We want a touchless automatic car wash machine in the catalogue, for filling stations and car dealers that have one spare bay. The driver parks, the machine goes round the standing car with water and foam, and then it blows the car dry. Nothing may rub on the paint. Expect 200 a year. Factory cost should stay under about 12,000 euros without the plant room, because the customers compare us with a second-hand brush machine.

Typical bays are 4.3 m wide, 7.5 m long and 4 m to the ceiling. The roof can't carry anything, so the machine has to stand on the concrete floor, and it should weigh no more than 1.4 t. It must take cars up to 5 m long, 1.9 m wide with mirrors folded and 1.8 m high, parked up to 100 mm off centre. One trip round the car should take 40 s at most. If the machine touches a door 0.7 m above the floor, it has to give way below 150 N. After an emergency stop the water shuts, and whatever runs along the bay stops within 200 mm. Everything gets soaked in detergent, at 5 to 35 °C.

Our existing pump skid stays in the plant room, with the control cabinet. It gives 100 bar and up to 85 L/min. Foam has its own line. Both come up from a floor duct about halfway along the left side, on M27 x 1.5 hose ends. Power is 380 V three-phase, and the machine may draw 18 kW. Sites have a mechanic with hand tools and no more, so keep service simple.

## Design

## What has to move round the car

The jets must pass all four sides and the roof, and follow a car that is off centre. At 100 bar supply I expect 88 bar at the nozzles, so water leaves at √(2 × 8.8 MPa / 1000) = 133 m/s. With 76 L/min in all, the jets push back with 1.27 kg/s × 133 = 168 N. That is the only payload.

| Layout | Result at the brief's limits |
|---|---|
| Gantry on floor tracks | Tracks lie in grit and water where people walk, and side jets miss nose and tail |
| Overhead carriage, arm pivot fixed on the centre line | One drive fewer. A radius of 1,196 mm clears the sides, but at the nose the bumper's corners leave the middle 469 mm further from the jets. It cannot follow an off-centre car |
| Overhead carriage, pivot on a cross slide | Chosen: a short arm runs parallel to every side |
| Two arms | Faster, but a second pivot, union and drive. One arm meets 40 s, so cost rules this out |

Travel is 4,860 mm, the cross slide moves ±550 mm, and the arm turns endlessly with its leg 720 mm from the pivot. Ranging sensors at the entry measure the car's flank and set the slide's path.

## A frame that needs no roof

Four 100 × 100 × 4 posts carry two cross beams, 6,400 mm apart, and two rails lie on these. The moving mass is about 605 kg, still to be weighed. With the slide at one end a wheel carries 1.6 kN.

An 80 × 120 × 6 rail then sags about 24 mm at midspan, own weight included. The leg's tip, 110 mm above the floor, still passes the 35 mm lane guides by about 50 mm. An 80 × 80 × 6 rail would sag 64 mm and leave about 10 mm. Stress is 80 MPa, so stiffness decides. Each rail is one 6 m stock length with a short end welded on over each beam.

## Three drives in the wet

| Axis | Needed, estimated | Given |
|---|---|---|
| Travel, 550 mm/s | 500 N | 3.35 N m × 15 × 0.8 / 0.05 m = 800 N |
| Cross, 300 mm/s | 400 N | 1.27 N m × 20 × 0.9 / 0.04 m = 570 N |
| Rotation, up to 15 rpm | 50 N m | 2.39 N m × 100 × 0.88 = 210 N m |

The front wheels are driven through one worm gearbox and line shafts, so both sides advance together. Wet wheels can slip, so the position encoder sits on an idler. The overhung wheel puts 1.6 kN × 135.5/65 = 3.3 kN on its outer 6205 bearing, and 74 MPa of bending on the 25 mm axle.

The cross slide runs on dry-running guides, which need no oil under the spray. The arm's hollow spindle turns in two 30210 tapered bearings whose load lines spread outwards. Water passes down its middle from a rotary union.

## A leg that gives way

The nine leg nozzles push with 86 N, on average 1.33 m below the upper hinge: 115 N m. The leg must hold that, yet yield to a door.

A plain spring hinge would hold, but it throws the leg back at the car. I use two crossed hinges, each with a friction brake and a light roller detent. The upper one holds 123 + 40 = 163 N m, the lower one 64 + 29 = 93 N m. A struck leg stays where it was pushed, and a switch opens the stop chain. The mechanic pushes it back by hand.

At a door 0.7 m up, the upper hinge yields at 163 / 1.535 m = 106 N, or about 120 N with the leg's weight. Sideways, the lower one yields at 93 / 1.286 m = 72 N. Foam covers the leg.

## Drying on an 18 kW supply

Four 4 kW blowers with 300 mm wheels make about 3 kPa, which gives √(2 × 3000 / 1.2) ≈ 71 m/s. Through a clear outlet of 86 × 118 mm that is at most about 0.7 m³/s each. At an estimated 3.4 kW per shaft they use most of the supply, so larger motors are out.

## Materials and processes at 200 a year

| Pieces | Material | Process and what it asks |
|---|---|---|
| Posts, beams, rails, chassis | S235 | Sawn and laser cut, welded, galvanised; hollow parts need vents |
| Guide lands on the chassis | – | Milled after galvanising, in one setting, then painted |
| Arm, blower cases, drive box, spray pipes | 304 | Laser, bending, welding |
| Trolley plate, deck, housings | 6061-T6 | Laser or turning, then machined seats |
| Rack pinion, elbow block, leg block | 420 | Machined, contact faces hardened |
| Slewing gears | 42CrMo4 | Hobbed and hardened; run in grease |
| Gear case, pinion guard | PA12 | Powder printed, no tool |
| Covers, pods | ASA, 5 mm | Vacuum formed; 3° draft |
| Wheels | PA6 with TPU tyre | Turned, overmoulded |
| Leg sleeve | Foam | Pressed in two halves |

Injection tools for 1.85 m covers would not pay back on 400 a year. Motors, reducers, bearings, guides, valves, sensors and nozzles are bought.

## Hoses and leads

A middle post takes water and foam from the duct. An energy chain of 150 mm bend radius feeds the carriage, and one of 100 mm feeds the cross slide; the DN16 pressure hose may bend at 100 mm. A slip ring carries the hinge switches' signals. The drives shed 120 W through the box's back to a heat sink of 0.08 K/W: 10 K above the bay.

## Building and servicing it

Posts, beams and rails go up first. The carriage is built complete on the bench and set on the rails, then gets hooks, pods and side bars. Middle post, tray and long chain follow, and the arm is screwed to the spindle from below. Later, four screws free a pod, one screw and a hose coupling free the leg, and a blower motor comes out while its case stays in place.

That motor weighs 34 kg and its underside is 2,526 mm up, too much for a mechanic on a ladder. So a hand-cranked floor lift for 100 kg has to come with each machine; it isn't in the model yet. With the long cover off and the cross slide at its far end, the lift's cradle goes in from outside, over the guide rail. There 2,526 − 2,458 = 68 mm are free, so the cradle is at most 50 mm thick under the motor, and 250 mm wide to stay clear of the flange. The motor is strapped to it before its bolts come out.

## Check against the brief

| Target | Verdict |
|---|---|
| Bay 4.3 × 7.5 × 4 m | Met: 3.86 × 6.65 m over the feet and the riser clips, 3.24 m to the top of the hose |
| 1.4 t | About 1,150 kg estimated; to be weighed |
| Car 5 × 1.9 × 1.8 m, 100 mm off centre | Met, narrowly: 4,860 + 2 × 549 = 5,958 mm lengthwise between the leg's nozzle guards at roof height, about 40 mm left beside the roof edge after sag and side play, about 310 mm from the roof up to the beam's nozzles |
| One trip in 40 s | Met: full strokes, one after another, 17.7 + 7.3 + 7.5 s at 8 rpm = 32.5 s, plus an estimated 0.5 s of ramps for each of 8 moves: about 37 s |
| Door force 150 N | About 120 N; wet friction to be tested |
| Stop in 200 mm | Not shown: 92 J / 750 N = 123 mm leaves 77 mm, or 0.14 s at full speed, for the brake's delay and the motor's own inertia; both must be worked out, then tested on a wet rail. A solenoid valve on the riser shuts the water |
| 85 L/min at 100 bar, M27 × 1.5 | Met: 76 L/min; both risers have M27 × 1.5 ends |
| 18 kW | Not shown: at a usual motor efficiency the blowers take 4 × 3.4 / 0.88 = 15.5 kW, and travel, servos and controls come on top. The total must be added up and measured, and the blower outlets narrowed if it is over |
| Detergent, 5 to 35 °C | Open: drive plate at 45 °C, to be compared with the drives' limit; the air inside the closed box has to be worked out too; corrosion to be tested |
| No load on the roof, nothing rubs | Met: posts anchored in the floor; only water, foam and air reach the paint in a normal wash |
| Service with hand tools | Met for pods and leg; a blower motor weighs 34 kg and also needs a lift, which the sites lack, so that part is missed until a hand-cranked floor lift is added to the machine, at extra cost; a motor change with it is to be tried |
| Drying | To be tested; the air blows downwards, so the sides get least, and if they stay wet, the vanes must be welded in at other angles |
| 12,000 euros | Not costed. One arm, stock sections, laser-cut sheet and formed covers serve it, but made and bought parts, floor lift and person detection must be priced before release |

Weak spots, all still open:
- Near the roof edge the leg's lever is short, and it yields only above 400 N. That can strike a head, so before release the machine needs safety-rated person detection round the car that stops all drives before the leg reaches anyone; which kind works in spray, and at what cost, has to be worked out. The model still lacks this detection, so the need is missed.
- A car hard against a lane guide is further off centre than the leg can clear at roof height, so the controller must refuse it.
- The hinge plates carry up to 6.8 kN of clamping on 6 mm of steel, and their flatness under load needs a test; if they bow, they must be thicker.
- A struck leg stops the wash until someone resets it. The buyer has yet to be asked whether that suits sites without staff.

design.py (build123d, millimetres) builds the pieces and their assembly, and ends with product, the parts list, where each made piece names the folder of its shop programs. Its other words: bodies: what moves as one, the first standing still; joins: how the copies of a body hold; joints: a tree, each at 0 in the pose drawn; stops: copies that meet at the end of a range; couples: gears, screws, belts and cables; followers: pushed along until they touch; springs: their two ends; cables: drawn only; order: each copy with the way it comes from, and how far; show: about six seconds of the product at work; stands: false if it is held, hung or bolted down; mounted: what a wall, door or bench holds; bends: pressed aside as the other moves; yearly: how many are made in a year; spec: the ratings, loads, sizes and flows of such a product; drives: what moves each axis; tools: tool points with their payload. Part 1 of 5:

FILE: design.py
"""Overhead touchless car wash: a carriage on two rails, a cross slide, and a turning spray arm with a breakaway leg."""
import functools
import math
from collections import namedtuple

from build123d import *


LOW = (Align.CENTER, Align.CENTER, Align.MIN)
HIGH = (Align.CENTER, Align.CENTER, Align.MAX)
SIDES = (-1, 1)
UP, DOWN, RIGHT, LEFT, BACK, FRONT = (0, 0, 1), (0, 0, -1), (1, 0, 0), (-1, 0, 0), (0, 1, 0), (0, -1, 0)
CLEAR = {3: 3.4, 4: 4.5, 5: 5.5, 6: 6.6, 8: 9, 10: 11, 12: 13.5, 16: 18}  # clearance holes
PITCH = {3: 0.5, 4: 0.7, 5: 0.8, 6: 1, 8: 1.25, 10: 1.5, 12: 1.75, 16: 2}  # coarse threads
VENT = 12  # holes that let zinc in and out of hollow sections
SLIP = 0.04  # comes off a shaft that slides into its bore
TIGHT, TIGHT_SMALL = 0.02, 0.015  # interference of a bearing seat, and of one of 25 (m5)


def sin(a):
    return math.sin(math.radians(a))


def cos(a):
    return math.cos(math.radians(a))


def tan(a):
    return math.tan(math.radians(a))


def grid(dx, dy, x=0, y=0):
    """The four corners of a hole pattern."""
    return [(x + i * dx / 2, y + j * dy / 2) for i in SIDES for j in SIDES]


def ring(d, count=4, start=45, x=0, y=0):
    """Places on a bolt circle."""
    return [(x + d / 2 * cos(start + 360 * k / count), y + d / 2 * sin(start + 360 * k / count)) for k in range(count)]


def row(first, pitch, count):
    return [first + k * pitch for k in range(count)]


def at(x, y, z, way=UP, across=None):
    """A place whose z axis points along way and whose x axis along across."""
    return Location(Plane((x, y, z), x_dir=across or (BACK if abs(way[0]) > 0.9 else RIGHT), z_dir=way))


def outline(points):
    """A face through corners (x, y), or (x, y, radius) where a corner is rounded."""
    with BuildSketch(mode=Mode.PRIVATE) as sketch:
        with BuildLine():
            Polyline(*[p[:2] for p in points], close=True)
        make_face()
        for x, y, radius in (p for p in points if len(p) > 2):
            fillet(sketch.vertices().sort_by_distance((x, y, 0))[0], radius)
    face = sketch.face()
    return face if face.normal_at().Z > 0 else -face


def strip(points, t):
    """The section of a bent sheet whose middle runs through points (x, y), or (x, y, inner radius) at a bend."""
    runs = [(Vector(b[:2]) - Vector(a[:2])).normalized() for a, b in zip(points, points[1:])]
    edges = {1: [], -1: []}
    for point, a, b in zip(points, runs[:1] + runs, runs + runs[-1:]):
        mitre = Vector(-a.Y - b.Y, a.X + b.X) / (1 + a.dot(b))
        for side, edge in edges.items():
            corner = Vector(point[:2]) + mitre * (side * t / 2)
            edge.append((corner.X, corner.Y, *(r + t * (side * a.cross(b).Z < 0) for r in point[2:])))
    return outline(edges[1] + edges[-1][::-1])


def box_section(w, h, wall):
    """A cold-formed hollow section."""
    with BuildSketch(mode=Mode.PRIVATE) as sketch:
        RectangleRounded(w, h, 2 * wall)
        RectangleRounded(w - 2 * wall, h - 2 * wall, wall, mode=Mode.SUBTRACT)
    return sketch.sketch


def pipe_section(d, wall):
    with BuildSketch(mode=Mode.PRIVATE) as sketch:
        Circle(d / 2)
        Circle(d / 2 - wall, mode=Mode.SUBTRACT)
    return sketch.sketch


def angle_section(leg, wall):
    return outline([(0, 0), (leg, 0), (leg, wall), (wall, wall), (wall, leg), (0, leg)])


def stepped(z, *steps, inside=False, edge=0.5):
    """The (radius, z) line of a shaft or a bore from steps (diameter, length), with both ends chamfered."""
    points = []
    for d, length in steps:
        points += [(d / 2, z), (d / 2, z + length)]
        z += length
    (r0, z0), (r1, z1), out = points[0], points[-1], edge if inside else -edge
    return [(r0 + out, z0), (r0, z0 + edge), *points[1:-1], (r1, z1 - edge), (r1 + out, z1)] if edge else points


def stud(d, length):
    """The steps of a thread that ends in a relief at its shoulder."""
    relief = 2 * PITCH[d]
    return (d, length - relief), (round(d - 1.45 * PITCH[d], 1), relief)


def turned(outside, inside=None):
    """Half the section of a turned piece, to revolve about z."""
    return Plane.XZ * outline(outside + (inside or [(0, outside[0][1]), (0, outside[-1][1])])[::-1])


def holes(face, points, d, depth):
    """Cuts holes into a face of the piece that is being built."""
    with Locations(face), Locations(*points):
        Cylinder(d / 2, depth, align=HIGH, mode=Mode.SUBTRACT)


def blind_threads(face, points, d, depth):
    """Cuts blind tapped holes: the thread, and the core drilled three pitches deeper."""
    core, floor = (d - PITCH[d]) / 2, depth + 3 * PITCH[d]
    section = outline([(0, 0), (d / 2, 0), (d / 2, -depth), (core, -depth), (core, -floor), (0, -floor - core / tan(59))])
    with Locations(face), Locations(*points):
        add(Solid.revolve(Plane.XZ * section, 360, Axis.Z), mode=Mode.SUBTRACT)


# DIN 6885: shaft: width, height, depth in the shaft. The hollow spindle of 46 takes the key of a smaller shaft.
KEYS = {14: (5, 5, 3), 20: (6, 6, 3.5), 25: (8, 7, 4), 28: (8, 7, 4), 46: (10, 8, 5)}


def key_floor(d):
    return d / 2 - KEYS[d][2]


def key_top(d):
    """From the axis to the roof of a hub's keyway."""
    return key_floor(d) + KEYS[d][1] + 0.3


def key_seats(d, length, places):
    """Cuts seats for parallel keys into the +x side of a shaft along z."""
    with BuildSketch(Plane.YZ.offset(key_floor(d)), mode=Mode.PRIVATE) as seats:
        with Locations(*[(0, z) for z in places]):
            SlotOverall(length, KEYS[d][0], rotation=90)
    extrude(seats.sketch, d, mode=Mode.SUBTRACT)


def keyway(d):
    """Cuts a keyway through the +x side of a hub along z."""
    Box(key_top(d), KEYS[d][0], 400, align=(Align.MIN, Align.CENTER, Align.CENTER), mode=Mode.SUBTRACT)


BACKLASH = 0.15


def gear_outline(module, teeth):
    """Involute teeth of 20 degrees; the first points along +x."""
    pitch = module * teeth / 2
    base, root, tip = pitch * cos(20), pitch - 1.25 * module, pitch + module
    involute = lambda r: math.degrees(math.sqrt(max(r / base, 1) ** 2 - 1) - math.acos(min(base / r, 1)))
    half = lambda r: math.degrees((math.pi * module - 2 * BACKLASH) / 4 / pitch) + involute(pitch) - involute(r)
    start = max(base, root)
    edges = []
    for a in row(0, 360 / teeth, teeth):
        spot = lambda r, side, a=a: (r * cos(a + side * half(r)), r * sin(a + side * half(r)))
        for side in SIDES:
            edges.append(Edge.make_three_point_arc(spot(start, side), spot((start + tip) / 2, side), spot(tip, side)))
            if root < start:
                edges.append(Edge.make_line(spot(root, side), spot(start, side)))
        edges += [Edge.make_line(spot(tip, -1), spot(tip, 1)), Edge.make_line(spot(root, 1), spot(root, -1, a + 360 / teeth))]
    face = Face(Wire.combine(edges)[0])
    return face if face.normal_at().Z > 0 else -face


# ---------------------------------------------------------------- covers, pods and side bars
# Covers are drawn about the middle of the carriage.
BODY_Z, BODY_H, BODY_D = 2650, 620, 900
PLATE_X, PLATE_T = 925, 10  # inner face of an end plate
SEAM = 2
COVER_L, COVER_LIP, COVER_R, COVER_DRAFT, COVER_WALL = 2 * (PLATE_X - SEAM), 230, 55, 3, 5
GRIP_X, GRIP_Y, GRIP_L, GRIP_W = 470, 345, 120, 50  # hand holds in the lower lip
BAND_L, BAND_W, BAND_H = 1540, 65, 8  # the raised band along the edge of the lower lip
BADGE_FOOT, BADGE_W, BADGE_LOW, BADGE_SHOULDER, BADGE_TOP, BADGE_T = 670, 1030, -155, 150, 205, 3
RIM_W, RIM_H, RIM_SLOPE, RIM_R = 19, 10, 30, 12
STALK_X, STALK_Z, STALK_D, STALK_L = -560, -120, 20, 200  # the heads pass under the cross beams when the end buffers give
POD_X, POD_LOW_X, POD_END_X, POD_CHAMFER, POD_R, POD_WALL = PLATE_X + PLATE_T + SEAM, 1255, 1310, 85, 24, 5
POD_TOP, POD_STEP, POD_DRAFT, POD_RISE = 295, -140, 3, 6
NOTCH_X, NOTCH_Z, NOTCH_R = 1110, 30, 40
STAYS = [(-90, -110), (90, -110), (-200, 230), (200, 230)]  # y, z of the screws that hold a pod
BAR_X, BAR_Z, BAR_W, BAR_H, BAR_L, BAR_T = 1560, 2485, 170, 330, 1280, 1.5
OUTRIGGER, OUTRIGGER_Y, OUTRIGGER_Z = 40, 270, 2430
CAP_T, LAMP_D, LAMP_BODY, LAMP_PCD = 12, 150, 110, 134
CAP_SCREWS = (-55, 55)  # heights on the side bar
LAMP_Z = (BAR_W - BAR_H) / 2
FOAM_Z, FOAM_D = -55, 16  # foam nozzle in the inner wall of a side bar
CLEAT, CLEAT_WALL, CLEAT_L, CLEAT_HOLE, CLEAT_ZS = 50, 6, 40, 27, (-222, 170)  # bonded inside the long covers
MOUNT_L = 15  # rubber mounts between cleats and end plates let a cover grow 2 at each end in the warm
STAY_D, STAY_L = 16, POD_END_X - POD_WALL - PLATE_X - PLATE_T
STAY = stepped(-10, *stud(8, 10), (STAY_D, STAY_L), edge=0.8)
STALK_WALL, STALK_IN, STALK_THREAD = 3, 20, 40
BACKING_D, BACKING_T = 100, 3  # spreads the load of a stalk in the cover
HEAD_W, HEAD_H, HEAD_T, HEAD_SCREWS = 44, 70, 5, [(0, -25), (0, 25)]


def badge_outline(grow=0):
    """A trapezium with an arched top and round corners."""
    with BuildSketch(mode=Mode.PRIVATE) as sketch:
        with BuildLine():
            Polyline((-BADGE_W / 2, BADGE_SHOULDER), (-BADGE_FOOT / 2, BADGE_LOW), (BADGE_FOOT / 2, BADGE_LOW), (BADGE_W / 2, BADGE_SHOULDER))
            ThreePointArc((BADGE_W / 2, BADGE_SHOULDER), (0, BADGE_TOP), (-BADGE_W / 2, BADGE_SHOULDER))
        make_face()
        low, high = sketch.vertices().group_by(Axis.Y)
        fillet(high, 65)
        fillet(sketch.vertices().group_by(Axis.Y)[0], 45)
        if grow:
            offset(amount=grow)
    return sketch.sketch


def cover_body(inset, length, depth):
    """The long cover as a solid, inset from its outer face."""
    face, back = -BODY_D / 2 + inset, -BODY_D / 2 + depth
    half = lambda y: BODY_H / 2 - inset / cos(COVER_DRAFT) + (y + BODY_D / 2 - COVER_LIP) * tan(COVER_DRAFT)
    foot = RIM_W + RIM_H / tan(RIM_SLOPE) - inset * tan(RIM_SLOPE / 2)
    section = outline([(back, -half(back)), (back, half(back)), (face, half(face), COVER_R - inset), (face, -half(face), COVER_R - inset)])
    rim = Plane.XZ.offset(-face) * badge_outline(foot)
    lip, ramp = Plane((0, COVER_LIP - BODY_D / 2, -BODY_H / 2), RIGHT, (0, -sin(COVER_DRAFT), -cos(COVER_DRAFT))).offset(-inset), inset * tan(RIM_SLOPE / 2)
    band = lip * outline([(s * (BAND_L / 2 - ramp), y) for s, y in ((-1, -BAND_W), (1, -BAND_W), (1, BAND_W - ramp), (-1, BAND_W - ramp))])
    with BuildPart(mode=Mode.PRIVATE) as body:
        extrude(Plane.YZ * section, length / 2, both=True)
        extrude(rim, RIM_H, FRONT, taper=90 - RIM_SLOPE)
        fillet(body.faces().sort_by(Axis.Y)[0].edges(), RIM_R - inset)
        fillet(body.faces().filter_by(Plane.XZ).sort_by(Axis.Y)[1].inner_wires()[0].edges(), RIM_R + inset)
        extrude(band, BAND_H, lip.z_dir, taper=90 - RIM_SLOPE)
        fillet(body.faces().filter_by(lip).sort_by(Axis(lip.origin, lip.z_dir))[-1].edges(), RIM_R - inset)
        split(bisect_by=Plane.XZ.offset(-back))
    return body.part


def make_cover():
    skin, room = cover_body(0, COVER_L, COVER_LIP), cover_body(COVER_WALL, COVER_L + 20, COVER_LIP + 10)
    with BuildPart() as cover:
        add(skin)
        add(room, mode=Mode.SUBTRACT)
        with BuildSketch(Plane.XY.offset(-BODY_H / 2)):
            with Locations(*[(s * GRIP_X, -GRIP_Y) for s in SIDES]):
                SlotOverall(GRIP_L, GRIP_W)
        extrude(amount=30, mode=Mode.SUBTRACT)
        with Locations(Plane.XZ.offset(BODY_D / 2)), Locations((STALK_X, STALK_Z)):
            Hole(STALK_D / 2 + 0.5, 20)
    return cover.part


def make_badge():
    with BuildPart() as badge:
        extrude(badge_outline(), BADGE_T)
    return badge.part


@functools.cache
def pod_body(inset, start):
    """The pod as a solid from x = start, inset from its outer face: a shallow box with a chamfered bulge above the step."""
    side = lambda x: BODY_D / 2 - POD_R - (x - POD_X) * tan(POD_DRAFT)
    top = lambda x: POD_TOP - POD_R - (x - POD_X) * tan(POD_DRAFT)
    low = lambda x: -BODY_H / 2 + POD_R + (x - POD_X) * tan(POD_RISE)
    x0, x1, x2 = start - 10, POD_LOW_X - POD_R, POD_END_X - POD_R
    plan = outline([(x0, -side(x0)), (x1, -side(x1)), (x2, POD_CHAMFER - side(x1)), (x2, side(x1) - POD_CHAMFER), (x1, side(x1)), (x0, side(x0))])
    box = outline([(x0, low(x0)), (x1, low(x1)), (x1, top(x1)), (x0, top(x0))])
    bulge = outline([(x0, POD_STEP - 35), (x1, POD_STEP - 35), (x2, POD_STEP + 20), (x2, top(x2)), (x0, top(x0))])
    halves = []
    for elevation in (box, bulge):
        with BuildPart(mode=Mode.PRIVATE) as half:
            extrude(plan, BODY_H, both=True)
            extrude(Plane.XZ * elevation, BODY_D, both=True, mode=Mode.INTERSECT)
            offset(amount=POD_R - inset)
        halves.append(half.part)
    with BuildPart(mode=Mode.PRIVATE) as body:
        add(halves)
        split(bisect_by=Plane.YZ.offset(start))
    return body.part


def make_pod():
    skin, room = pod_body(0, POD_X), pod_body(POD_WALL, POD_X - 5)
    notch = outline([(PLATE_X, NOTCH_Z), (NOTCH_X, NOTCH_Z, NOTCH_R), (NOTCH_X, BODY_H), (PLATE_X, BODY_H)])
    with BuildPart() as pod:
        add(skin)
        add(room, mode=Mode.SUBTRACT)
        extrude(Plane.XZ * notch, BODY_D, both=True, mode=Mode.SUBTRACT)
        with BuildSketch(Plane.YZ.offset(POD_END_X)):
            with Locations(*[(s * OUTRIGGER_Y, OUTRIGGER_Z - BODY_Z) for s in SIDES]):
                RectangleRounded(OUTRIGGER + 6, OUTRIGGER + 6, 7)
            with Locations(*STAYS):
                Circle(CLEAR[8] / 2)
        extrude(amount=-100, mode=Mode.SUBTRACT)
    return pod.part


def make_cleat():
    with BuildPart() as cleat:
        extrude(angle_section(CLEAT, CLEAT_WALL), CLEAT_L / 2, both=True)
        holes(Plane.XZ, [(CLEAT_HOLE, 0)], 6, CLEAT_WALL)
    return cleat.part


def make_pod_stay():
    """With its four screws out, a pod slides 160 along the outriggers and bares the screws of covers, blowers and wheels."""
    with BuildPart() as stay:
        revolve(turned(STAY), Axis.Z)
        holes(at(STAY_D / 2, 0, STAY_L - 40, RIGHT), [(0, 0)], 5, STAY_D)  # for a tommy bar
        blind_threads(Plane.XY.offset(STAY_L), [(0, 0)], 8, 16)
    return stay.part


def make_side_bar():
    """A rolled shell along z, its long way along y; the seam is welded along the outer flat."""
    with BuildPart() as bar:
        with BuildSketch():
            SlotOverall(BAR_H, BAR_W, rotation=90)
            SlotOverall(BAR_H - 2 * BAR_T, BAR_W - 2 * BAR_T, rotation=90, mode=Mode.SUBTRACT)
        extrude(amount=BAR_L / 2, both=True)
        arms = [(OUTRIGGER_Z - BAR_Z, s * OUTRIGGER_Y) for s in SIDES]
        with BuildSketch(Plane.YZ):
            with Locations(*arms):
                RectangleRounded(OUTRIGGER + 1, OUTRIGGER + 1, 6)
            with Locations((FOAM_Z, 0)):
                Circle(FOAM_D / 2 + 0.25)
        extrude(amount=-BAR_W, mode=Mode.SUBTRACT)
        holes(Plane.YZ.offset(BAR_W / 2), arms, CLEAR[10], BAR_T)
        holes(Plane.YZ.offset(BAR_W / 2), [(y, s * (BAR_L - CAP_T) / 2) for y in CAP_SCREWS for s in SIDES], CLEAR[4], BAR_W)
    return bar.part


def bar_cap(lamp):
    half = BAR_W / 2 - BAR_T - 0.1
    with BuildPart() as cap:
        with BuildSketch():
            SlotOverall(BAR_H - BAR_W + 2 * half, 2 * half, rotation=90)
            if lamp:
                with Locations((0, LAMP_Z)):
                    Circle(LAMP_BODY / 2 + 0.5, mode=Mode.SUBTRACT)
                with Locations(*ring(LAMP_PCD, 3, 30, y=LAMP_Z)):
                    Circle(2, mode=Mode.SUBTRACT)
        extrude(amount=CAP_T / 2, both=True)
        for s in SIDES:
            blind_threads(at(s * half, 0, 0, (s, 0, 0)), [(y, 0) for y in CAP_SCREWS], 4, 12)
    return cap.part


def make_lamp_cap():
    return bar_cap(True)


def make_blank_cap():
    return bar_cap(False)


def make_stalk():
    with BuildPart() as stalk:
        extrude(Plane.XY.offset(-STALK_IN) * pipe_section(STALK_D, STALK_WALL), STALK_IN + STALK_L)
    return stalk.part


def make_stalk_backing():
    with BuildPart() as disc:
        extrude(pipe_section(BACKING_D, (BACKING_D - STALK_D - 0.5) / 2), BACKING_T)
    return disc.part


def make_stalk_plate():
    with BuildPart() as plate:
        with BuildSketch():
            RectangleRounded(HEAD_W, HEAD_H, 4)
        extrude(amount=HEAD_T)
        holes(Plane.XY.offset(HEAD_T), HEAD_SCREWS, CLEAR[4], HEAD_T)
        holes(Plane.XY.offset(HEAD_T), [(0, 0)], STALK_D - 2 * STALK_WALL, HEAD_T)
    return plate.part


# ---------------------------------------------------------------- frame
POST_X, ENTRY_Y, EXIT_Y, MIDDLE_Y = 1800, -2970, 3430, 390
POST, POST_WALL, POST_H, MIDDLE_WALL, MIDDLE_H, POST_CAP_T = 100, 4, 2950, 6, 2850, 3
FOOT, FOOT_T, ANCHORS = 250, 12, grid(190, 190)
CROSS_Z, STUB_L = 2640, 300
FLANGE_W, FLANGE_H, FLANGE_T, FLANGE_BOLTS = 190, 120, 12, grid(146, 70)
CROSS_L = 2 * (POST_X - POST / 2 - STUB_L - 2 * FLANGE_T)
BRACE, BRACE_WALL, BRACE_REACH = 50, 3, 190
BRACE_L = BRACE_REACH / cos(45)
RAIL_X, RAIL_W, RAIL_H, RAIL_WALL, RAIL_TOP = 1010, 80, 120, 6, 2820
# A rail is one stock length, straightened to 4, with a short end butt welded on over each cross beam, where no wheel comes and the seam sees 9 MPa
RAIL_L, RAIL_Y = 6000, (EXIT_Y + ENTRY_Y) / 2
RAIL_END_L = (EXIT_Y - ENTRY_Y + POST - RAIL_L) / 2
SHOE_L, SHOE_T, SHOE_BOLTS = 190, 10, (-70, 70)  # slotted, to set the gauge
CRUSH_D, CRUSH_WALL = 22, 4  # tubes round the bolts in a cross beam
TRAVEL = (-2200, 2660)  # from where the carriage stands
WHEEL_Y, WHEEL_D = 350, 100
END_BUFFER_D, END_BUFFER_L, STOP, STOP_WALL, STOP_W = 50, 80, 80, 10, RAIL_W - 4 * RAIL_WALL
STOP_YS = [end + s * (WHEEL_Y + WHEEL_D / 2 + END_BUFFER_L) for s, end in zip(SIDES, TRAVEL)]
HOME_Y, HOME_D = -2000, 36  # the one hole under a rail, which the home switch finds
TRAY_W, TRAY_H, TRAY_T, TRAY_L = 160, 45, 3, EXIT_Y - MIDDLE_Y - POST - 10
# Energy chains: outer width and height, thickness of a side band, length of an end bracket, its screws, bend radius
Chain = namedtuple("Chain", "w h band end screw r")
LONG_CHAIN, CROSS_CHAIN = Chain(132, 64, 10, 60, 5, 150), Chain(91, 44, 8, 40, 4, 100)
LOOP_HIGH = 3030  # the middle of the long chain's upper run
LOOP_LOW = LOOP_HIGH - 2 * LONG_CHAIN.r
TRAY_Z, TRAY_Y = LOOP_LOW - LONG_CHAIN.h / 2 - TRAY_T, (MIDDLE_Y + EXIT_Y) / 2
WINDOW_Y, WINDOW, ANCHOR_Y = MIDDLE_Y + 160, (110, 80), MIDDLE_Y + 250  # the chain follows the carriage through the stroke of both end buffers
TRAY = [(-(TRAY_W - TRAY_T) / 2, TRAY_H), (-(TRAY_W - TRAY_T) / 2, TRAY_T / 2, 4), ((TRAY_W - TRAY_T) / 2, TRAY_T / 2, 4), ((TRAY_W - TRAY_T) / 2, TRAY_H)]
SHELF, SHELF_WALL, SHELF_W, SHELF_SCREWS = 60, 6, 80, [(35, -22), (35, 22)]
PIPE_D, PIPE_WALL = 27, 3
RISER_OUT, RISER_FOOT, RISER_L, RISER_CLIPS = 60, 130, 2270, (650, 1750)
RISER_WALL = 5  # inside its thread, each end face covers an O-ring's groove and closes on the land round it
DUCT_W = 48  # notches in the middle foot, through which the supply hoses rise from a duct in the floor
CLIP_W, CLIP_T, CLIP_FOOT, CLIP_SCREWS = 70, 4, 40, [(26, -24), (26, 24)]
TERMINAL_Z, TERMINAL_PITCH, BUTTON_Z, BUTTON_PITCH, POST_EARTH = 2400, 220, 1350, 90, (28, -160)
EYE_XS = (-1500, POST_X)  # the right post, which takes the beams
EYE_Y, EYE_W, EYE_D, EYE_WALL, EYE_H, EYE_ZS = -2490, 50, 100, 3, 1270, (265, 470, 680, 1150)
RANGER_Z = EYE_ZS[2]  # at door height each post measures the car's flank as it drives in; its width, offset and skew set the path of the cross slide
EYE_FOOT, EYE_FOOT_T, EYE_ANCHORS = (130, 220), FOOT_T, [(0, -82), (0, 82)]
GUIDE_X, GUIDE_YS, CHOCK_X, CHOCK_Y = 1210, row(-1600, 1660, 3), 755, 2400
FLOOR_SEAT, LANE_SCREWS, CHOCK_SCREWS = 20, [(0, y) for y in row(-400, 400, 3)], [(s * 210, 0) for s in SIDES]


def make_foot():
    with BuildPart() as foot:
        with BuildSketch():
            RectangleRounded(FOOT, FOOT, 15)
            Circle(20, mode=Mode.SUBTRACT)
        extrude(amount=FOOT_T)
        holes(Plane.XY.offset(FOOT_T), ANCHORS, CLEAR[16], FOOT_T)
    return foot.part


def make_middle_foot():
    with BuildPart() as foot:
        add(make_foot())
        with BuildSketch():
            with Locations(*[(s * FOOT / 2, 0) for s in SIDES]):
                SlotCenterToCenter(FOOT - POST - 2 * RISER_OUT, DUCT_W)
        extrude(amount=FOOT_T, mode=Mode.SUBTRACT)
    return foot.part


def make_post():
    with BuildPart() as post:
        extrude(box_section(POST, POST, POST_WALL), POST_H - FOOT_T)
    return post.part


def make_middle_post():
    """Carries the two risers, the terminal box, the stop button and one end of the tray."""
    with BuildPart() as post:
        extrude(box_section(POST, POST, MIDDLE_WALL), MIDDLE_H - FOOT_T)
        for s in SIDES:
            holes(at(s * POST / 2, 0, -FOOT_T, (s, 0, 0), UP), [(z + u, v) for z in RISER_CLIPS for u, v in CLIP_SCREWS], 6, MIDDLE_WALL)
        boxes = [(z + s * pitch / 2, 0) for z, pitch in ((TERMINAL_Z, TERMINAL_PITCH), (BUTTON_Z, BUTTON_PITCH)) for s in SIDES]
        holes(at(0, POST / 2, -FOOT_T, BACK, UP), boxes, 6, MIDDLE_WALL)
        holes(at(0, POST / 2, TERMINAL_Z - FOOT_T, BACK, LEFT), [POST_EARTH], 5, MIDDLE_WALL)
    return post.part


def make_post_cap():
    with BuildPart() as cap:
        with BuildSketch():
            RectangleRounded(POST - POST_WALL, POST - POST_WALL, 6)
            Circle(VENT, mode=Mode.SUBTRACT)
        extrude(amount=POST_CAP_T)
    return cap.part


def make_stub():
    with BuildPart() as stub:
        extrude(box_section(POST, POST, POST_WALL), STUB_L)
        holes(Plane.YZ.offset(POST / 2), [(0, 30)], VENT, POST)
    return stub.part


def make_brace():
    with BuildPart() as brace:
        extrude(box_section(BRACE, BRACE, BRACE_WALL), BRACE_L, both=True)
        for s in SIDES:
            split(bisect_by=Plane((0, 0, s * BRACE_L / 2), z_dir=(1, 0, -s)))
        holes(Plane.XZ.offset(BRACE / 2), [(0, s * (BRACE_L / 2 - 35)) for s in SIDES], VENT, BRACE_WALL)
    return brace.part


def make_flange():
    with BuildPart() as flange:
        with BuildSketch():
            RectangleRounded(FLANGE_W, FLANGE_H, 10)
            Circle(30, mode=Mode.SUBTRACT)
        extrude(amount=FLANGE_T)
        holes(Plane.XY.offset(FLANGE_T), FLANGE_BOLTS, CLEAR[12], FLANGE_T)
    return flange.part


def make_cross_beam():
    with BuildPart() as beam:
        extrude(Plane.YZ * box_section(POST, POST, POST_WALL), CROSS_L / 2, both=True)
        holes(Plane.XY.offset(POST / 2), [(s * RAIL_X + u, 0) for s in SIDES for u in SHOE_BOLTS], CRUSH_D, POST)
    return beam.part


def make_crush_tube():
    with BuildPart() as tube:
        extrude(pipe_section(CRUSH_D, CRUSH_WALL), POST)
    return tube.part


def make_rail():
    with BuildPart() as rail:
        extrude(Plane.XZ * box_section(RAIL_W, RAIL_H, RAIL_WALL), RAIL_L / 2, both=True)
        holes(at(0, HOME_Y - RAIL_Y, -RAIL_H / 2, DOWN), [(0, 0)], HOME_D, RAIL_WALL)
    return rail.part


def make_rail_end():
    with BuildPart() as end:
        extrude(Plane.XZ * box_section(RAIL_W, RAIL_H, RAIL_WALL), RAIL_END_L / 2, both=True)
    return end.part


def make_rail_shoe():
    with BuildPart() as shoe:
        with BuildSketch():
            RectangleRounded(SHOE_L, POST - 20, 8)
            with Locations(*[(u, 0) for u in SHOE_BOLTS]):
                SlotOverall(22, CLEAR[12], mode=Mode.SUBTRACT)
        extrude(amount=SHOE_T)
    return shoe.part


def make_rail_stop():
    with BuildPart() as stop:
        extrude(angle_section(STOP, STOP_WALL), STOP_W / 2, both=True)
        holes(at(0, WHEEL_D / 2, 0, LEFT), [(0, 0)], 8, STOP_WALL)
    return stop.part


def make_shelf():
    with BuildPart() as shelf:
        extrude(angle_section(SHELF, SHELF_WALL), SHELF_W / 2, both=True)
        holes(Plane.XZ, SHELF_SCREWS, 6, SHELF_WALL)
    return shelf.part


def chain_screws(chain):
    """Under an end bracket, across and along."""
    return grid(chain.w - chain.band, chain.end / 2)


def make_tray():
    """Along z; the long chain rolls in it. Leads and foam hose come up through the window by the middle post."""
    with BuildPart() as tray:
        extrude(strip(TRAY, TRAY_T), TRAY_L / 2, both=True)
        holes(Plane.XZ, [(v, s * (TRAY_L / 2 + 5 - u)) for s in SIDES for u, v in SHELF_SCREWS], CLEAR[6], TRAY_T)
        holes(Plane.XZ, [(u, TRAY_Y - ANCHOR_Y + v) for u, v in chain_screws(LONG_CHAIN)], CLEAR[LONG_CHAIN.screw], TRAY_T)
        with BuildSketch(Plane.XZ):
            with Locations((0, TRAY_Y - WINDOW_Y)):
                RectangleRounded(*WINDOW, 15)
        extrude(amount=-TRAY_T, mode=Mode.SUBTRACT)
    return tray.part


def make_riser():
    """M27 x 1.5 at both ends, which are faced for the O-rings of the hose ends."""
    with BuildPart() as riser:
        extrude(pipe_section(PIPE_D, RISER_WALL), RISER_L)
    return riser.part


def clip_path(reach):
    return [(CLIP_FOOT, CLIP_T / 2), (0, CLIP_T / 2, 5), (0, reach + PIPE_D)]


def pipe_clip(reach):
    """An angle that is welded round a pipe, reach above its foot."""
    with BuildPart() as clip:
        extrude(strip(clip_path(reach), CLIP_T), CLIP_W / 2, both=True)
        holes(Plane.XZ, CLIP_SCREWS, CLEAR[6], CLIP_T)
        holes(Plane.YZ.offset(CLIP_T / 2), [(reach, 0)], PIPE_D + 0.4, CLIP_T)
    return clip.part


def make_riser_clip():
    return pipe_clip(RISER_OUT)


def make_entry_post():
    with BuildPart() as post:
        extrude(box_section(EYE_W, EYE_D, EYE_WALL), EYE_H - EYE_FOOT_T)
        holes(Plane.YZ.offset(EYE_W / 2), [(0, z - EYE_FOOT_T) for z in EYE_ZS], 18, EYE_WALL)  # M18 x 1
    return post.part


def make_entry_foot():
    with BuildPart() as foot:
        with BuildSketch():
            RectangleRounded(*EYE_FOOT, 12)
            SlotOverall(70, 36, rotation=90, mode=Mode.SUBTRACT)
        extrude(amount=EYE_FOOT_T)
        holes(Plane.XY.offset(EYE_FOOT_T), EYE_ANCHORS, CLEAR[16], EYE_FOOT_T)
    return foot.part


def make_entry_cap():
    with BuildPart() as cap:
        with BuildSketch():
            RectangleRounded(EYE_W - EYE_WALL, EYE_D - EYE_WALL, 4.5)
        extrude(amount=POST_CAP_T)
    return cap.part


# ---------------------------------------------------------------- carriage frame and travel drive
TUBE_WALL, STRUT_WALL, BEAM_WALL = 4, 5, 6
BEAM_Y, BEAM_W, BEAM_H, BEAM_TOP = 175, 50, 70, 2440
# The chassis is welded, galvanised and straightened; then the lands for both guides and the rack are milled and drilled in one setting.
LAND, LAND_OVER, LAND_R = 1.5, 10, 6  # what comes off, how far it runs past guide and rack, the cutter's radius
BEAM_Z = BEAM_TOP + LAND - BEAM_H / 2
STRUT, STRUT_Y, STRUT_TOP = 50, 190, BODY_Z + BODY_H / 2
AXLE_Z, AXLE_D = RAIL_TOP + WHEEL_D / 2, 25
PLUG_T, PAD, PAD_SCREWS = 10, (92, 62), grid(66, 36)  # an outrigger's plug and pad
OUTRIGGER_L = BAR_X + BAR_W / 2 - BAR_T - 2 * PLUG_T - PLATE_X - PLATE_T
HOOK, HOOK_WALL, HOOK_W, HOOK_Z, HOOK_SCREWS = 100, 8, 80, RAIL_TOP - RAIL_H - 4, [(45, -22), (78, 22)]
TOW, TOW_FROM, TOW_TO, TOW_T = 40, -1870, -560, 5
LANES = [(-1835, 26), (-1803, 18), (-1781, 10), (-1765, 10)]  # x and diameter: water, power, control, foam
LANE_WINDOW, LANE_WINDOW_AT = (100, 36), (-3, 0)
COMB_Y, COMB_XS = 145, (-1620, -1150, -700)
DRIVER_SCREWS = grid(LONG_CHAIN.w - LONG_CHAIN.band, 36)  # hold the long chain's moving end on the tow plate
# The cross chain rolls in a trough beside the rear strut.
TROUGH_FROM, TROUGH_TO, TROUGH_T, TROUGH_Y, TROUGH_Z, TROUGH_LIP = 150, 765, 3, 109, 2863, 30
TROUGH_SCREWS, TROUGH_SCREW_Z, CROSS_ANCHOR_X = row(230, 240, 3), STRUT_TOP - STRUT / 2, 185
TROUGH_BACK, TROUGH_FRONT = STRUT_Y - (STRUT + TROUGH_T) / 2, TROUGH_Y - CROSS_CHAIN.w / 2 - 8
TROUGH = [(TROUGH_FRONT, TROUGH_LIP), (TROUGH_FRONT, TROUGH_T / 2, 3), (TROUGH_BACK, TROUGH_T / 2, 3), (TROUGH_BACK, TROUGH_SCREW_Z + 12 - TROUGH_Z)]
CROSS_LOW = TROUGH_Z + TROUGH_T + CROSS_CHAIN.h / 2
CROSS_HIGH = CROSS_LOW + 2 * CROSS_CHAIN.r
GROMMET_Y, GROMMET_Z = 60, 2885
BEARING_D, BEARING_W, BEARING_GAP, BEARING_PLAY = 52, 15, 50, 0.3  # 6205
HOUSING_D, HOUSING_FLANGE, HOUSING_FLANGE_T, HOUSING_PCD, HOUSING_LIP, HOUSING_EYE = 66, 100, 12, 82, 12, 44
HOUSING_L = 2 * BEARING_W + BEARING_GAP + HOUSING_LIP
HOUSING_X, RETAINER_T, ENCODER_PCD = PLATE_X + PLATE_T + HOUSING_FLANGE_T, 4, 56
TETHER_L, ENCODER_L = 10, 31  # encoder and slip ring ride on their shafts; soft mounts only keep their cases from turning
HOUSING = stepped(-HOUSING_L, (HOUSING_D, HOUSING_L - HOUSING_FLANGE_T), (HOUSING_FLANGE, HOUSING_FLANGE_T))
HOUSING_BORE = stepped(-HOUSING_L, (HOUSING_EYE, HOUSING_LIP - BEARING_PLAY), (BEARING_D, HOUSING_L - HOUSING_LIP + BEARING_PLAY), inside=True)  # H7: the outer rings stand still, and slide in
SPACER_L, TREAD_W, TYRE_T, RIM_D, RIM_T = 18, 90, 6, 140, 10  # each rim stands 5 off its rail, and reaches 8 past the rail's round corner
WHEEL_W = TREAD_W + RIM_T
TYRE = [(WHEEL_D / 2 - 2, 0), (WHEEL_D / 2, 2), (WHEEL_D / 2, TREAD_W)]
WHEEL = [(WHEEL_D / 2 - TYRE_T, 0), (WHEEL_D / 2 - TYRE_T, TREAD_W), (RIM_D / 2 - 3, TREAD_W), (RIM_D / 2, TREAD_W + 3), (RIM_D / 2, WHEEL_W - 1), (RIM_D / 2 - 1, WHEEL_W)]
WHEEL_BORE = stepped(0, (AXLE_D, WHEEL_W), inside=True)
KEY_L, WHEEL_KEY_L, KEY_IN, AXLE_IN, AXLE_OUT = 40, 70, 26, 147, SPACER_L + WHEEL_W - 2
AXLE = stepped(-AXLE_IN, (AXLE_D - SLIP, AXLE_IN - 2 * BEARING_W - BEARING_GAP), (AXLE_D + TIGHT_SMALL, BEARING_W), (31, BEARING_GAP), (AXLE_D + TIGHT_SMALL, BEARING_W), (AXLE_D - SLIP, AXLE_OUT))
WHEEL_KEY_Z = SPACER_L + WHEEL_W / 2
END_WASHER_D, END_WASHER_T = 45, 5
COUPLING_D, COUPLING_L, SHAFT_GAP = 48, 100, 2
COUPLING, COUPLING_BORE = stepped(-COUPLING_L / 2, (COUPLING_D, COUPLING_L), edge=1), stepped(-COUPLING_L / 2, (AXLE_D, COUPLING_L), inside=True)
MIDDLE_SHAFT_L = 340
LINE_SHAFT_L = HOUSING_X - AXLE_IN - MIDDLE_SHAFT_L / 2 - 2 * SHAFT_GAP
MIDDLE_SHAFT = stepped(-MIDDLE_SHAFT_L / 2, (AXLE_D - SLIP, MIDDLE_SHAFT_L))
MIDDLE_KEYS = [-MIDDLE_SHAFT_L / 2 + KEY_IN, 0, MIDDLE_SHAFT_L / 2 - KEY_IN]
LINE_KEYS = [s * (LINE_SHAFT_L / 2 - KEY_IN) for s in SIDES]
WORM_W, WORM_PCD, WORM_CENTRES, PEDESTAL_T = 92, 85, 50, 8  # worm box of size 050
GUIDE_L, GUIDE_HOLES = 1460, row(-690, 60, 24)
GUIDE_SCREWS = GUIDE_HOLES[:12:2] + GUIDE_HOLES[13::2]
RACK_MODULE, RACK_TEETH, RACK_W, RACK_H, RACK_Z, RACK_FROM = 2, 190, 20, 25, 2422, -720
RACK_PITCH = math.pi * RACK_MODULE
RACK_L, RACK_SCREWS = RACK_TEETH * RACK_PITCH, row(60, 215, 6)
RACK_LINE = BEAM_Y - BEAM_W / 2 + LAND - RACK_H + RACK_MODULE
RACK_LAND = (RACK_FROM - LAND_OVER, RACK_FROM + RACK_L + LAND_OVER, RACK_Z - RACK_W / 2 - 3 - BEAM_Z)  # from, to, and its lower edge on the beam
CROSS, TROLLEY_X, TROLLEY_L = 550, 515, 360  # half the stroke, where the trolley stands, its length
BUFFER_D, BUFFER_L, LUG_T, LUG_Y, LUG_Z = 40, 30, 10, -120, 2476
HANGER_X, HANGER_W, HANGER_T, HANGER_L = 270, 40, 6, 530
CASE_W, CASE_H, CASE_D, CASE_T, CASE_Z = 640, 420, 170, 2, 2610  # the drive box
CASE_Y, CASE_SCREWS = STRUT_Y + STRUT / 2 + HANGER_T, grid(2 * HANGER_X, 340)
VALVE_X, VALVE_PITCH, EARTH_X = -480, 70, -238
BLOWER_Y, BLOWER_Z, INLET_D, GRILLE_PCD = 244, 2630, 274, 300
BLOWER_SCREWS = [(205, 180), (-162, -150), (118, -152), (-170, 120)]  # towards the middle of the carriage, up


def make_end_plate():
    """Across and up from the middle of the carriage; its edge shows as the seam between cover and pod."""
    top, edge = BODY_H / 2, BODY_H / 2 - COVER_LIP * tan(COVER_DRAFT)
    corners = [(BODY_D / 2 - COVER_LIP, -top), (BODY_D / 2, -edge, COVER_R), (BODY_D / 2, edge, COVER_R), (BODY_D / 2 - COVER_LIP, top)]
    both = lambda points: [(s * y, z - BODY_Z) for s in SIDES for y, z in points]
    face = Plane.XY.offset(PLATE_T)
    with BuildPart() as plate:
        extrude(outline(corners + [(-p[0], *p[1:]) for p in corners[::-1]]), PLATE_T)
        holes(face, both([(BLOWER_Y, BLOWER_Z)]), INLET_D, PLATE_T)
        holes(face, both(ring(GRILLE_PCD, x=BLOWER_Y, y=BLOWER_Z)), 4, PLATE_T)
        holes(face, both([(BLOWER_Y - a, BLOWER_Z + b) for a, b in BLOWER_SCREWS]), CLEAR[6], PLATE_T)
        holes(face, both([(WHEEL_Y, AXLE_Z)]), HOUSING_D + 0.4, PLATE_T)
        holes(face, both(ring(HOUSING_PCD, x=WHEEL_Y, y=AXLE_Z) + [(OUTRIGGER_Y + y, OUTRIGGER_Z + z) for y, z in PAD_SCREWS]) + STAYS, 8, PLATE_T)
        holes(face, both([(BODY_D / 2 - COVER_WALL - CLEAT_HOLE, BODY_Z + z) for z in CLEAT_ZS]), CLEAR[6], PLATE_T)
        holes(face, [(-v, HOOK_Z - u - BODY_Z) for u, v in HOOK_SCREWS], 8, PLATE_T)
        holes(face, both([(BEAM_Y, BEAM_Z), (STRUT_Y, STRUT_TOP - STRUT / 2), (OUTRIGGER_Y, OUTRIGGER_Z), (GROMMET_Y, GROMMET_Z)]), 2 * VENT, PLATE_T)
    return plate.part


def guide_beam(rack):
    with BuildPart() as beam:
        extrude(Plane.YZ * box_section(BEAM_W, BEAM_H, BEAM_WALL), PLATE_X, both=True)
        with Locations((0, 0, BEAM_H / 2)):
            Box(GUIDE_L + 2 * LAND_OVER, BEAM_W, LAND, align=HIGH, mode=Mode.SUBTRACT)
        holes(Plane.XY.offset(BEAM_H / 2), [(x, 0) for x in GUIDE_SCREWS], 5, BEAM_WALL)
        if rack:
            start, end, low = RACK_LAND
            with BuildSketch(Plane.XY.offset(low)):
                with Locations(((start + end) / 2, LAND - BEAM_W / 2 - LAND_R)):
                    SlotCenterToCenter(end - start, 2 * LAND_R)
            extrude(amount=BEAM_H, mode=Mode.SUBTRACT)
            screws = [(RACK_FROM + x, RACK_Z - BEAM_Z) for x in RACK_SCREWS]
            holes(Plane.XZ.offset(BEAM_W / 2), screws, CLEAR[6], BEAM_WALL)
            holes(Plane.XZ.offset(BEAM_WALL - BEAM_W / 2), screws, VENT, BEAM_WALL)  # screw and key pass the far wall
    return beam.part


def make_front_beam():
    return guide_beam(False)


def make_rear_beam():
    return guide_beam(True)


def make_front_strut():
    with BuildPart() as strut:
        extrude(Plane.YZ * box_section(STRUT, STRUT, STRUT_WALL), PLATE_X, both=True)
    return strut.part


def make_rear_strut():
    with BuildPart() as strut:
        add(make_front_strut())
        holes(at(EARTH_X, STRUT / 2, 0, BACK), [(0, 0)], 5, STRUT_WALL)
        holes(Plane.XY.offset(STRUT / 2), [(VALVE_X + s * VALVE_PITCH / 2, 0) for s in SIDES], 5, STRUT_WALL)
        holes(Plane.XZ.offset(STRUT / 2), [(x, 0) for x in TROUGH_SCREWS], 6, STRUT_WALL)
    return strut.part


def make_outrigger():
    with BuildPart() as arm:
        extrude(box_section(OUTRIGGER, OUTRIGGER, TUBE_WALL), OUTRIGGER_L)
        holes(Plane.YZ.offset(OUTRIGGER / 2), [(0, BAR_X - PLATE_X - PLATE_T - PLUG_T)], 22, OUTRIGGER)  # the way out for a lead or hose
    return arm.part


def make_outrigger_plug():
    with BuildPart() as plug:
        with BuildSketch():
            RectangleRounded(OUTRIGGER - TUBE_WALL, OUTRIGGER - TUBE_WALL, 6)
            Circle(5, mode=Mode.SUBTRACT)
        extrude(amount=PLUG_T)
    return plug.part


def make_outrigger_pad():
    with BuildPart() as pad:
        with BuildSketch():
            RectangleRounded(*PAD, 8)
            Circle(VENT, mode=Mode.SUBTRACT)
        extrude(amount=PLUG_T)
        holes(Plane.XY.offset(PLUG_T), PAD_SCREWS, CLEAR[8], PLUG_T)
    return pad.part


def make_pedestal():
    """Holds the worm box on the front strut; drawn about the axle."""
    front, under = WHEEL_Y - STRUT_Y - STRUT / 2, STRUT_TOP - STRUT - AXLE_Z
    with BuildPart() as plate:
        extrude(outline([(-55, -60, 20), (90, -60, 20), (front + STRUT - 8, under - 25, 10), (front + STRUT - 8, under), (front, under), (front, under + 35), (-55, 55, 20)]), PEDESTAL_T)
        holes(Plane.XY.offset(PEDESTAL_T), [(0, 0)], 56, PEDESTAL_T)
        holes(Plane.XY.offset(PEDESTAL_T), ring(WORM_PCD), CLEAR[8], PEDESTAL_T)
    return plate.part


def make_stop_lug():
    """Carries a buffer of the cross slide; drawn about the buffer."""
    beam, low = -BEAM_Y + BEAM_W / 2 - LUG_Y, BEAM_TOP - BEAM_H + 10 - LUG_Z
    with BuildPart() as lug:
        extrude(outline([(beam, low), (beam + 20, low, 5), (22, low + 50, 10), (22, 22, 10), (beam, 22, 5)]), LUG_T / 2, both=True)
        holes(Plane.XY.offset(LUG_T / 2), [(0, 0)], 8, LUG_T)
    return lug.part


def make_hanger():
    """Hangs the drive box from the rear strut; drawn about the box's middle."""
    top = STRUT_TOP - 15 - CASE_Z
    with BuildPart() as hanger:
        with BuildSketch():
            with Locations((0, top - HANGER_L / 2)):
                RectangleRounded(HANGER_W, HANGER_L, 5)
        extrude(amount=HANGER_T)
        holes(Plane.XY.offset(HANGER_T), [(0, z) for x, z in CASE_SCREWS if x > 0], 6, HANGER_T)
    return hanger.part


def make_hook():
    """Reaches under a rail, so that the carriage cannot lift off."""
    with BuildPart() as hook:
        extrude(angle_section(HOOK, HOOK_WALL), HOOK_W / 2, both=True)
        holes(Plane.XZ, HOOK_SCREWS, CLEAR[8], HOOK_WALL)
        holes(at(0, RAIL_X - PLATE_X - PLATE_T, 0, LEFT), [(0, 0)], 12, HOOK_WALL)  # M12 x 1, for the home switch
    return hook.part


def make_tow_arm():
    with BuildPart() as arm:
        extrude(Plane.YZ * box_section(TOW, TOW, TUBE_WALL), TOW_TO - TOW_FROM)
    return arm.part


def lane_plate(width, low, high=28):
    """A plate with a window for the grommet of the hoses and cables, reaching low under them."""
    with BuildPart() as plate:
        with BuildSketch():
            with Locations((0, (high - low) / 2)):
                RectangleRounded(width, high + low, 4)
            with Locations(LANE_WINDOW_AT):
                RectangleRounded(*LANE_WINDOW, 8, mode=Mode.SUBTRACT)
        extrude(amount=TOW_T)
    return plate.part


def make_tow_plate():
    with BuildPart() as plate:
        add(lane_plate(LONG_CHAIN.w + 12, 58, LONG_CHAIN.h / 2))
        holes(Plane.XY.offset(TOW_T), DRIVER_SCREWS, CLEAR[LONG_CHAIN.screw], TOW_T)
    return plate.part


def make_hose_comb():
    return lane_plate(124, LOOP_HIGH - STRUT_TOP - TOW)


def make_trough():
    """x and y are the product's."""
    with BuildPart() as trough:
        extrude(Plane.YZ.offset(TROUGH_FROM) * strip(TROUGH, TROUGH_T), TROUGH_TO - TROUGH_FROM)
        holes(Plane.XY.offset(TROUGH_T), [(CROSS_ANCHOR_X + v, TROUGH_Y + u) for u, v in chain_screws(CROSS_CHAIN)], CLEAR[CROSS_CHAIN.screw], TROUGH_T)
        holes(Plane.XZ.offset(TROUGH_T / 2 - TROUGH_BACK), [(x, TROUGH_SCREW_Z - TROUGH_Z) for x in TROUGH_SCREWS], CLEAR[6], TROUGH_T)
    return trough.part


def make_axle_housing():
    with BuildPart() as housing:
        revolve(turned(HOUSING, HOUSING_BORE), Axis.Z)
        holes(Plane.XY, ring(HOUSING_PCD), CLEAR[8], HOUSING_FLANGE_T)
        blind_threads(at(0, 0, -HOUSING_L, DOWN), ring(ENCODER_PCD, 2, 90), 4, 7.5)
    return housing.part


def make_bearing_retainer():
    with BuildPart() as retainer:
        extrude(pipe_section(HOUSING_FLANGE, (HOUSING_FLANGE - HOUSING_EYE) / 2), RETAINER_T)
        holes(Plane.XY.offset(RETAINER_T), ring(HOUSING_PCD), CLEAR[8], RETAINER_T)
    return retainer.part


def make_axle():
    with BuildPart() as axle:
        revolve(turned(AXLE), Axis.Z)
        key_seats(AXLE_D, KEY_L, [KEY_IN - AXLE_IN])
        key_seats(AXLE_D, WHEEL_KEY_L, [WHEEL_KEY_Z])
        blind_threads(Plane.XY.offset(AXLE_OUT), [(0, 0)], 10, 22)
    return axle.part


def make_wheel_spacer():
    with BuildPart() as spacer:
        extrude(pipe_section(32, 3), SPACER_L)
    return spacer.part


def make_wheel():
    with BuildPart() as wheel:
        revolve(turned(WHEEL, WHEEL_BORE), Axis.Z)
        keyway(AXLE_D)
    return wheel.part


def make_tyre():
    """Polyurethane of 95 Shore A, moulded onto the wheel; on a wet rail the driven pair grips with 800 N."""
    with BuildPart() as tyre:
        revolve(turned(TYRE, WHEEL[:2]), Axis.Z)
    return tyre.part


def make_end_washer():
    with BuildPart() as washer:
        extrude(pipe_section(END_WASHER_D, (END_WASHER_D - CLEAR[10]) / 2), END_WASHER_T)
    return washer.part


def make_coupling():
    with BuildPart() as coupling:
        revolve(turned(COUPLING, COUPLING_BORE), Axis.Z)
        keyway(AXLE_D)
        holes(Plane.YZ.offset(COUPLING_D / 2), [(0, s * (KEY_IN + SHAFT_GAP / 2)) for s in SIDES], 6, COUPLING_D / 2)
    return coupling.part


def make_middle_shaft():
    with BuildPart() as shaft:
        revolve(turned(MIDDLE_SHAFT), Axis.Z)
        key_seats(AXLE_D, KEY_L, MIDDLE_KEYS)
    return shaft.part


LINE_END = COUPLING_L + 2  # a coupling slides right back, so that the shaft lifts out
LINE_SHAFT = stepped(-LINE_SHAFT_L / 2, (AXLE_D - SLIP, LINE_END), (AXLE_D, LINE_SHAFT_L - 2 * LINE_END), (AXLE_D - SLIP, LINE_END))


def make_line_shaft():
    with BuildPart() as shaft:
        revolve(turned(LINE_SHAFT), Axis.Z)
        key_seats(AXLE_D, KEY_L, LINE_KEYS)
    return shaft.part


# ---------------------------------------------------------------- blowers
# A forward-curved wheel of 300 at 2900 rpm (46 m/s, pressure number 2.4) gives 3 kPa. The scroll widens from 12 to 81 round it;
# 0.7 m3/s leave the outlet at 70 m/s and take 3.4 kW, and reach a roof at 50 m/s.
SCROLL_W, SCROLL_T, CHEEK_T, IMPELLER_D, EYE_OF_WHEEL, OUTLET_LOW = 130, 2, 6, 300, 250, -250
OUTLET = (144, 232)
SCROLL = [(OUTLET[1], OUTLET_LOW), (OUTLET[1], 205, 200), (-180, 205, 175), (-180, -163, 160), (68, -163, 150), (OUTLET[0], -87, 4), (OUTLET[0], OUTLET_LOW)]
# Vanes turn the air of the front pair onto the middle of the roof and that of the rear pair onto its edges, and keep hands out.
VANE_L, VANES, VANE_TILTS = 50, row(-47.5, 19, 6), {-1: 30, 1: 10}
BLOWER_CHEEK = [(136, OUTLET_LOW), (240, OUTLET_LOW), (240, 213, 25), (-60, 213, 40), (-188, 140, 25), (-188, -175, 25), (136, -175, 5)]
MOTOR_SPIGOT, MOTOR_PCD, MOTOR_FLANGE, MOTOR_FLANGE_T, MOTOR_SHAFT, MOTOR_SHAFT_L = 180, 215, 250, 12, 28, 60  # IEC 112, flange B5

MOTOR_PLATE_D, MOTOR_PLATE_T, PLATE_SCREWS = 350, 10, [(164 * cos(a), 164 * sin(a)) for a in row(-20, 50, 6)]
CHEEK_X = PLATE_X - SCROLL_W - 2 * CHEEK_T
MOTOR_X = CHEEK_X - MOTOR_PLATE_T
BLOWER_MIDDLE = PLATE_X - CHEEK_T - SCROLL_W / 2


def make_scroll():
    with BuildPart() as scroll:
        extrude(strip(SCROLL, SCROLL_T), SCROLL_W / 2, both=True)
    return scroll.part


def make_vane():
    with BuildPart() as vane:
        Box(OUTLET[1] - OUTLET[0] - SCROLL_T - 0.2, VANE_L, SCROLL_T)
    return vane.part


def make_inlet_cheek():
    with BuildPart() as cheek:
        extrude(outline(BLOWER_CHEEK), CHEEK_T / 2, both=True)
        holes(Plane.XY.offset(CHEEK_T / 2), [(0, 0)], IMPELLER_D + 6, CHEEK_T)
        holes(Plane.XY.offset(CHEEK_T / 2), BLOWER_SCREWS, 6, CHEEK_T)
    return cheek.part


def make_motor_cheek():
    with BuildPart() as cheek:
        extrude(outline(BLOWER_CHEEK), CHEEK_T / 2, both=True)
        holes(Plane.XY.offset(CHEEK_T / 2), [(0, 0)], IMPELLER_D + 6, CHEEK_T)
        holes(Plane.XY.offset(CHEEK_T / 2), PLATE_SCREWS, 6, CHEEK_T)
    return cheek.part


def make_motor_plate():
    """Leads the motor's weight straight into the scroll, so that it rocks far above its 48 Hz. Motor, plate and wheel come off in turn while the case stays on the rails."""
    face = Plane.XY.offset(MOTOR_PLATE_T / 2)
    with BuildPart() as plate:
        Cylinder(MOTOR_PLATE_D / 2, MOTOR_PLATE_T)
        holes(face, [(0, 0)], MOTOR_SPIGOT + 0.4, MOTOR_PLATE_T)
        holes(face, ring(MOTOR_PCD), 12, MOTOR_PLATE_T)
        holes(face, PLATE_SCREWS, CLEAR[6], MOTOR_PLATE_T)
    return plate.part


# ---------------------------------------------------------------- drive box
# The box is drawn about the middle of its back, z towards the lid; its x runs against the product's.
CASE_HALF = (CASE_H - CASE_T) / 2
CASE = [(CASE_HALF, CASE_D), (CASE_HALF, CASE_T / 2, 2), (-CASE_HALF, CASE_T / 2, 2), (-CASE_HALF, CASE_D)]
MOUNTING_T, CASE_FRAME_T, CASE_FRAME_OUT, GASKET_T = 6, 5, 24, 3
FLOOR_Z, LID_Z = CASE_T + MOUNTING_T, CASE_D + CASE_FRAME_T + CASE_T  # the lid's rim stops on the frame with the gasket squeezed by a third
LID_SCREWS = [(x, s * (CASE_H / 2 + 16)) for x in row(-CASE_W / 2, CASE_W / 4, 5) for s in SIDES] + [(s * (CASE_W / 2 + 16), 0) for s in SIDES]
PLATE_EARTH, LID_EARTH = (222, -20), (245, 60)
# x, y, width, height, depth
UNITS = {"Terminal block": (250, -125, 100, 70, 50), "Control terminals": (140, -125, 100, 60, 50), "Contactor": (55, -125, 45, 80, 90), "Breakers": (-85, -125, 108, 85, 72),
         "Motor switch": (210, 90, 45, 90, 78), "Inverter": (8, 60, 70, 150, 130), "Servo drive": (-55, 60, 45, 160, 135), "Power supply": (-205, -125, 110, 60, 60)}
UNIT_XS = {"Contactor": (55, 5), "Motor switch": row(210, -46, 4), "Servo drive": (-55, -110)}
BOARD_W, BOARD_H, BOARD_T, BOARD_AT, BOARD_HOLES, BOARD_UP = 130, 70, 1.6, (-215, 80), [*grid(120, 60), (-12.5, 6), (38, 6)], 8
ENTRY_L, ENTRY_W, ENTRY_T, ENTRY_OUT = 590, 30, 6, 42
ENTRY_SCREWS = grid(ENTRY_L - 60, ENTRY_W + 14)
SINK_W, SINK_H, SINK_BASE, SINK_D, SINK_AT, SINK_SCREWS, FAN, FAN_T = 300, 260, 12, 45, (-55, 60), grid(230, 210), 120, 25
SINK_HOLES = [(SINK_AT[0] + x, SINK_AT[1] + y) for x, y in SINK_SCREWS]


def unit_screws(name):
    x, y, w, h, d = UNITS[name]
    return [(u, y + s * (h / 2 + 7)) for u in UNIT_XS.get(name, (x,)) for s in SIDES]
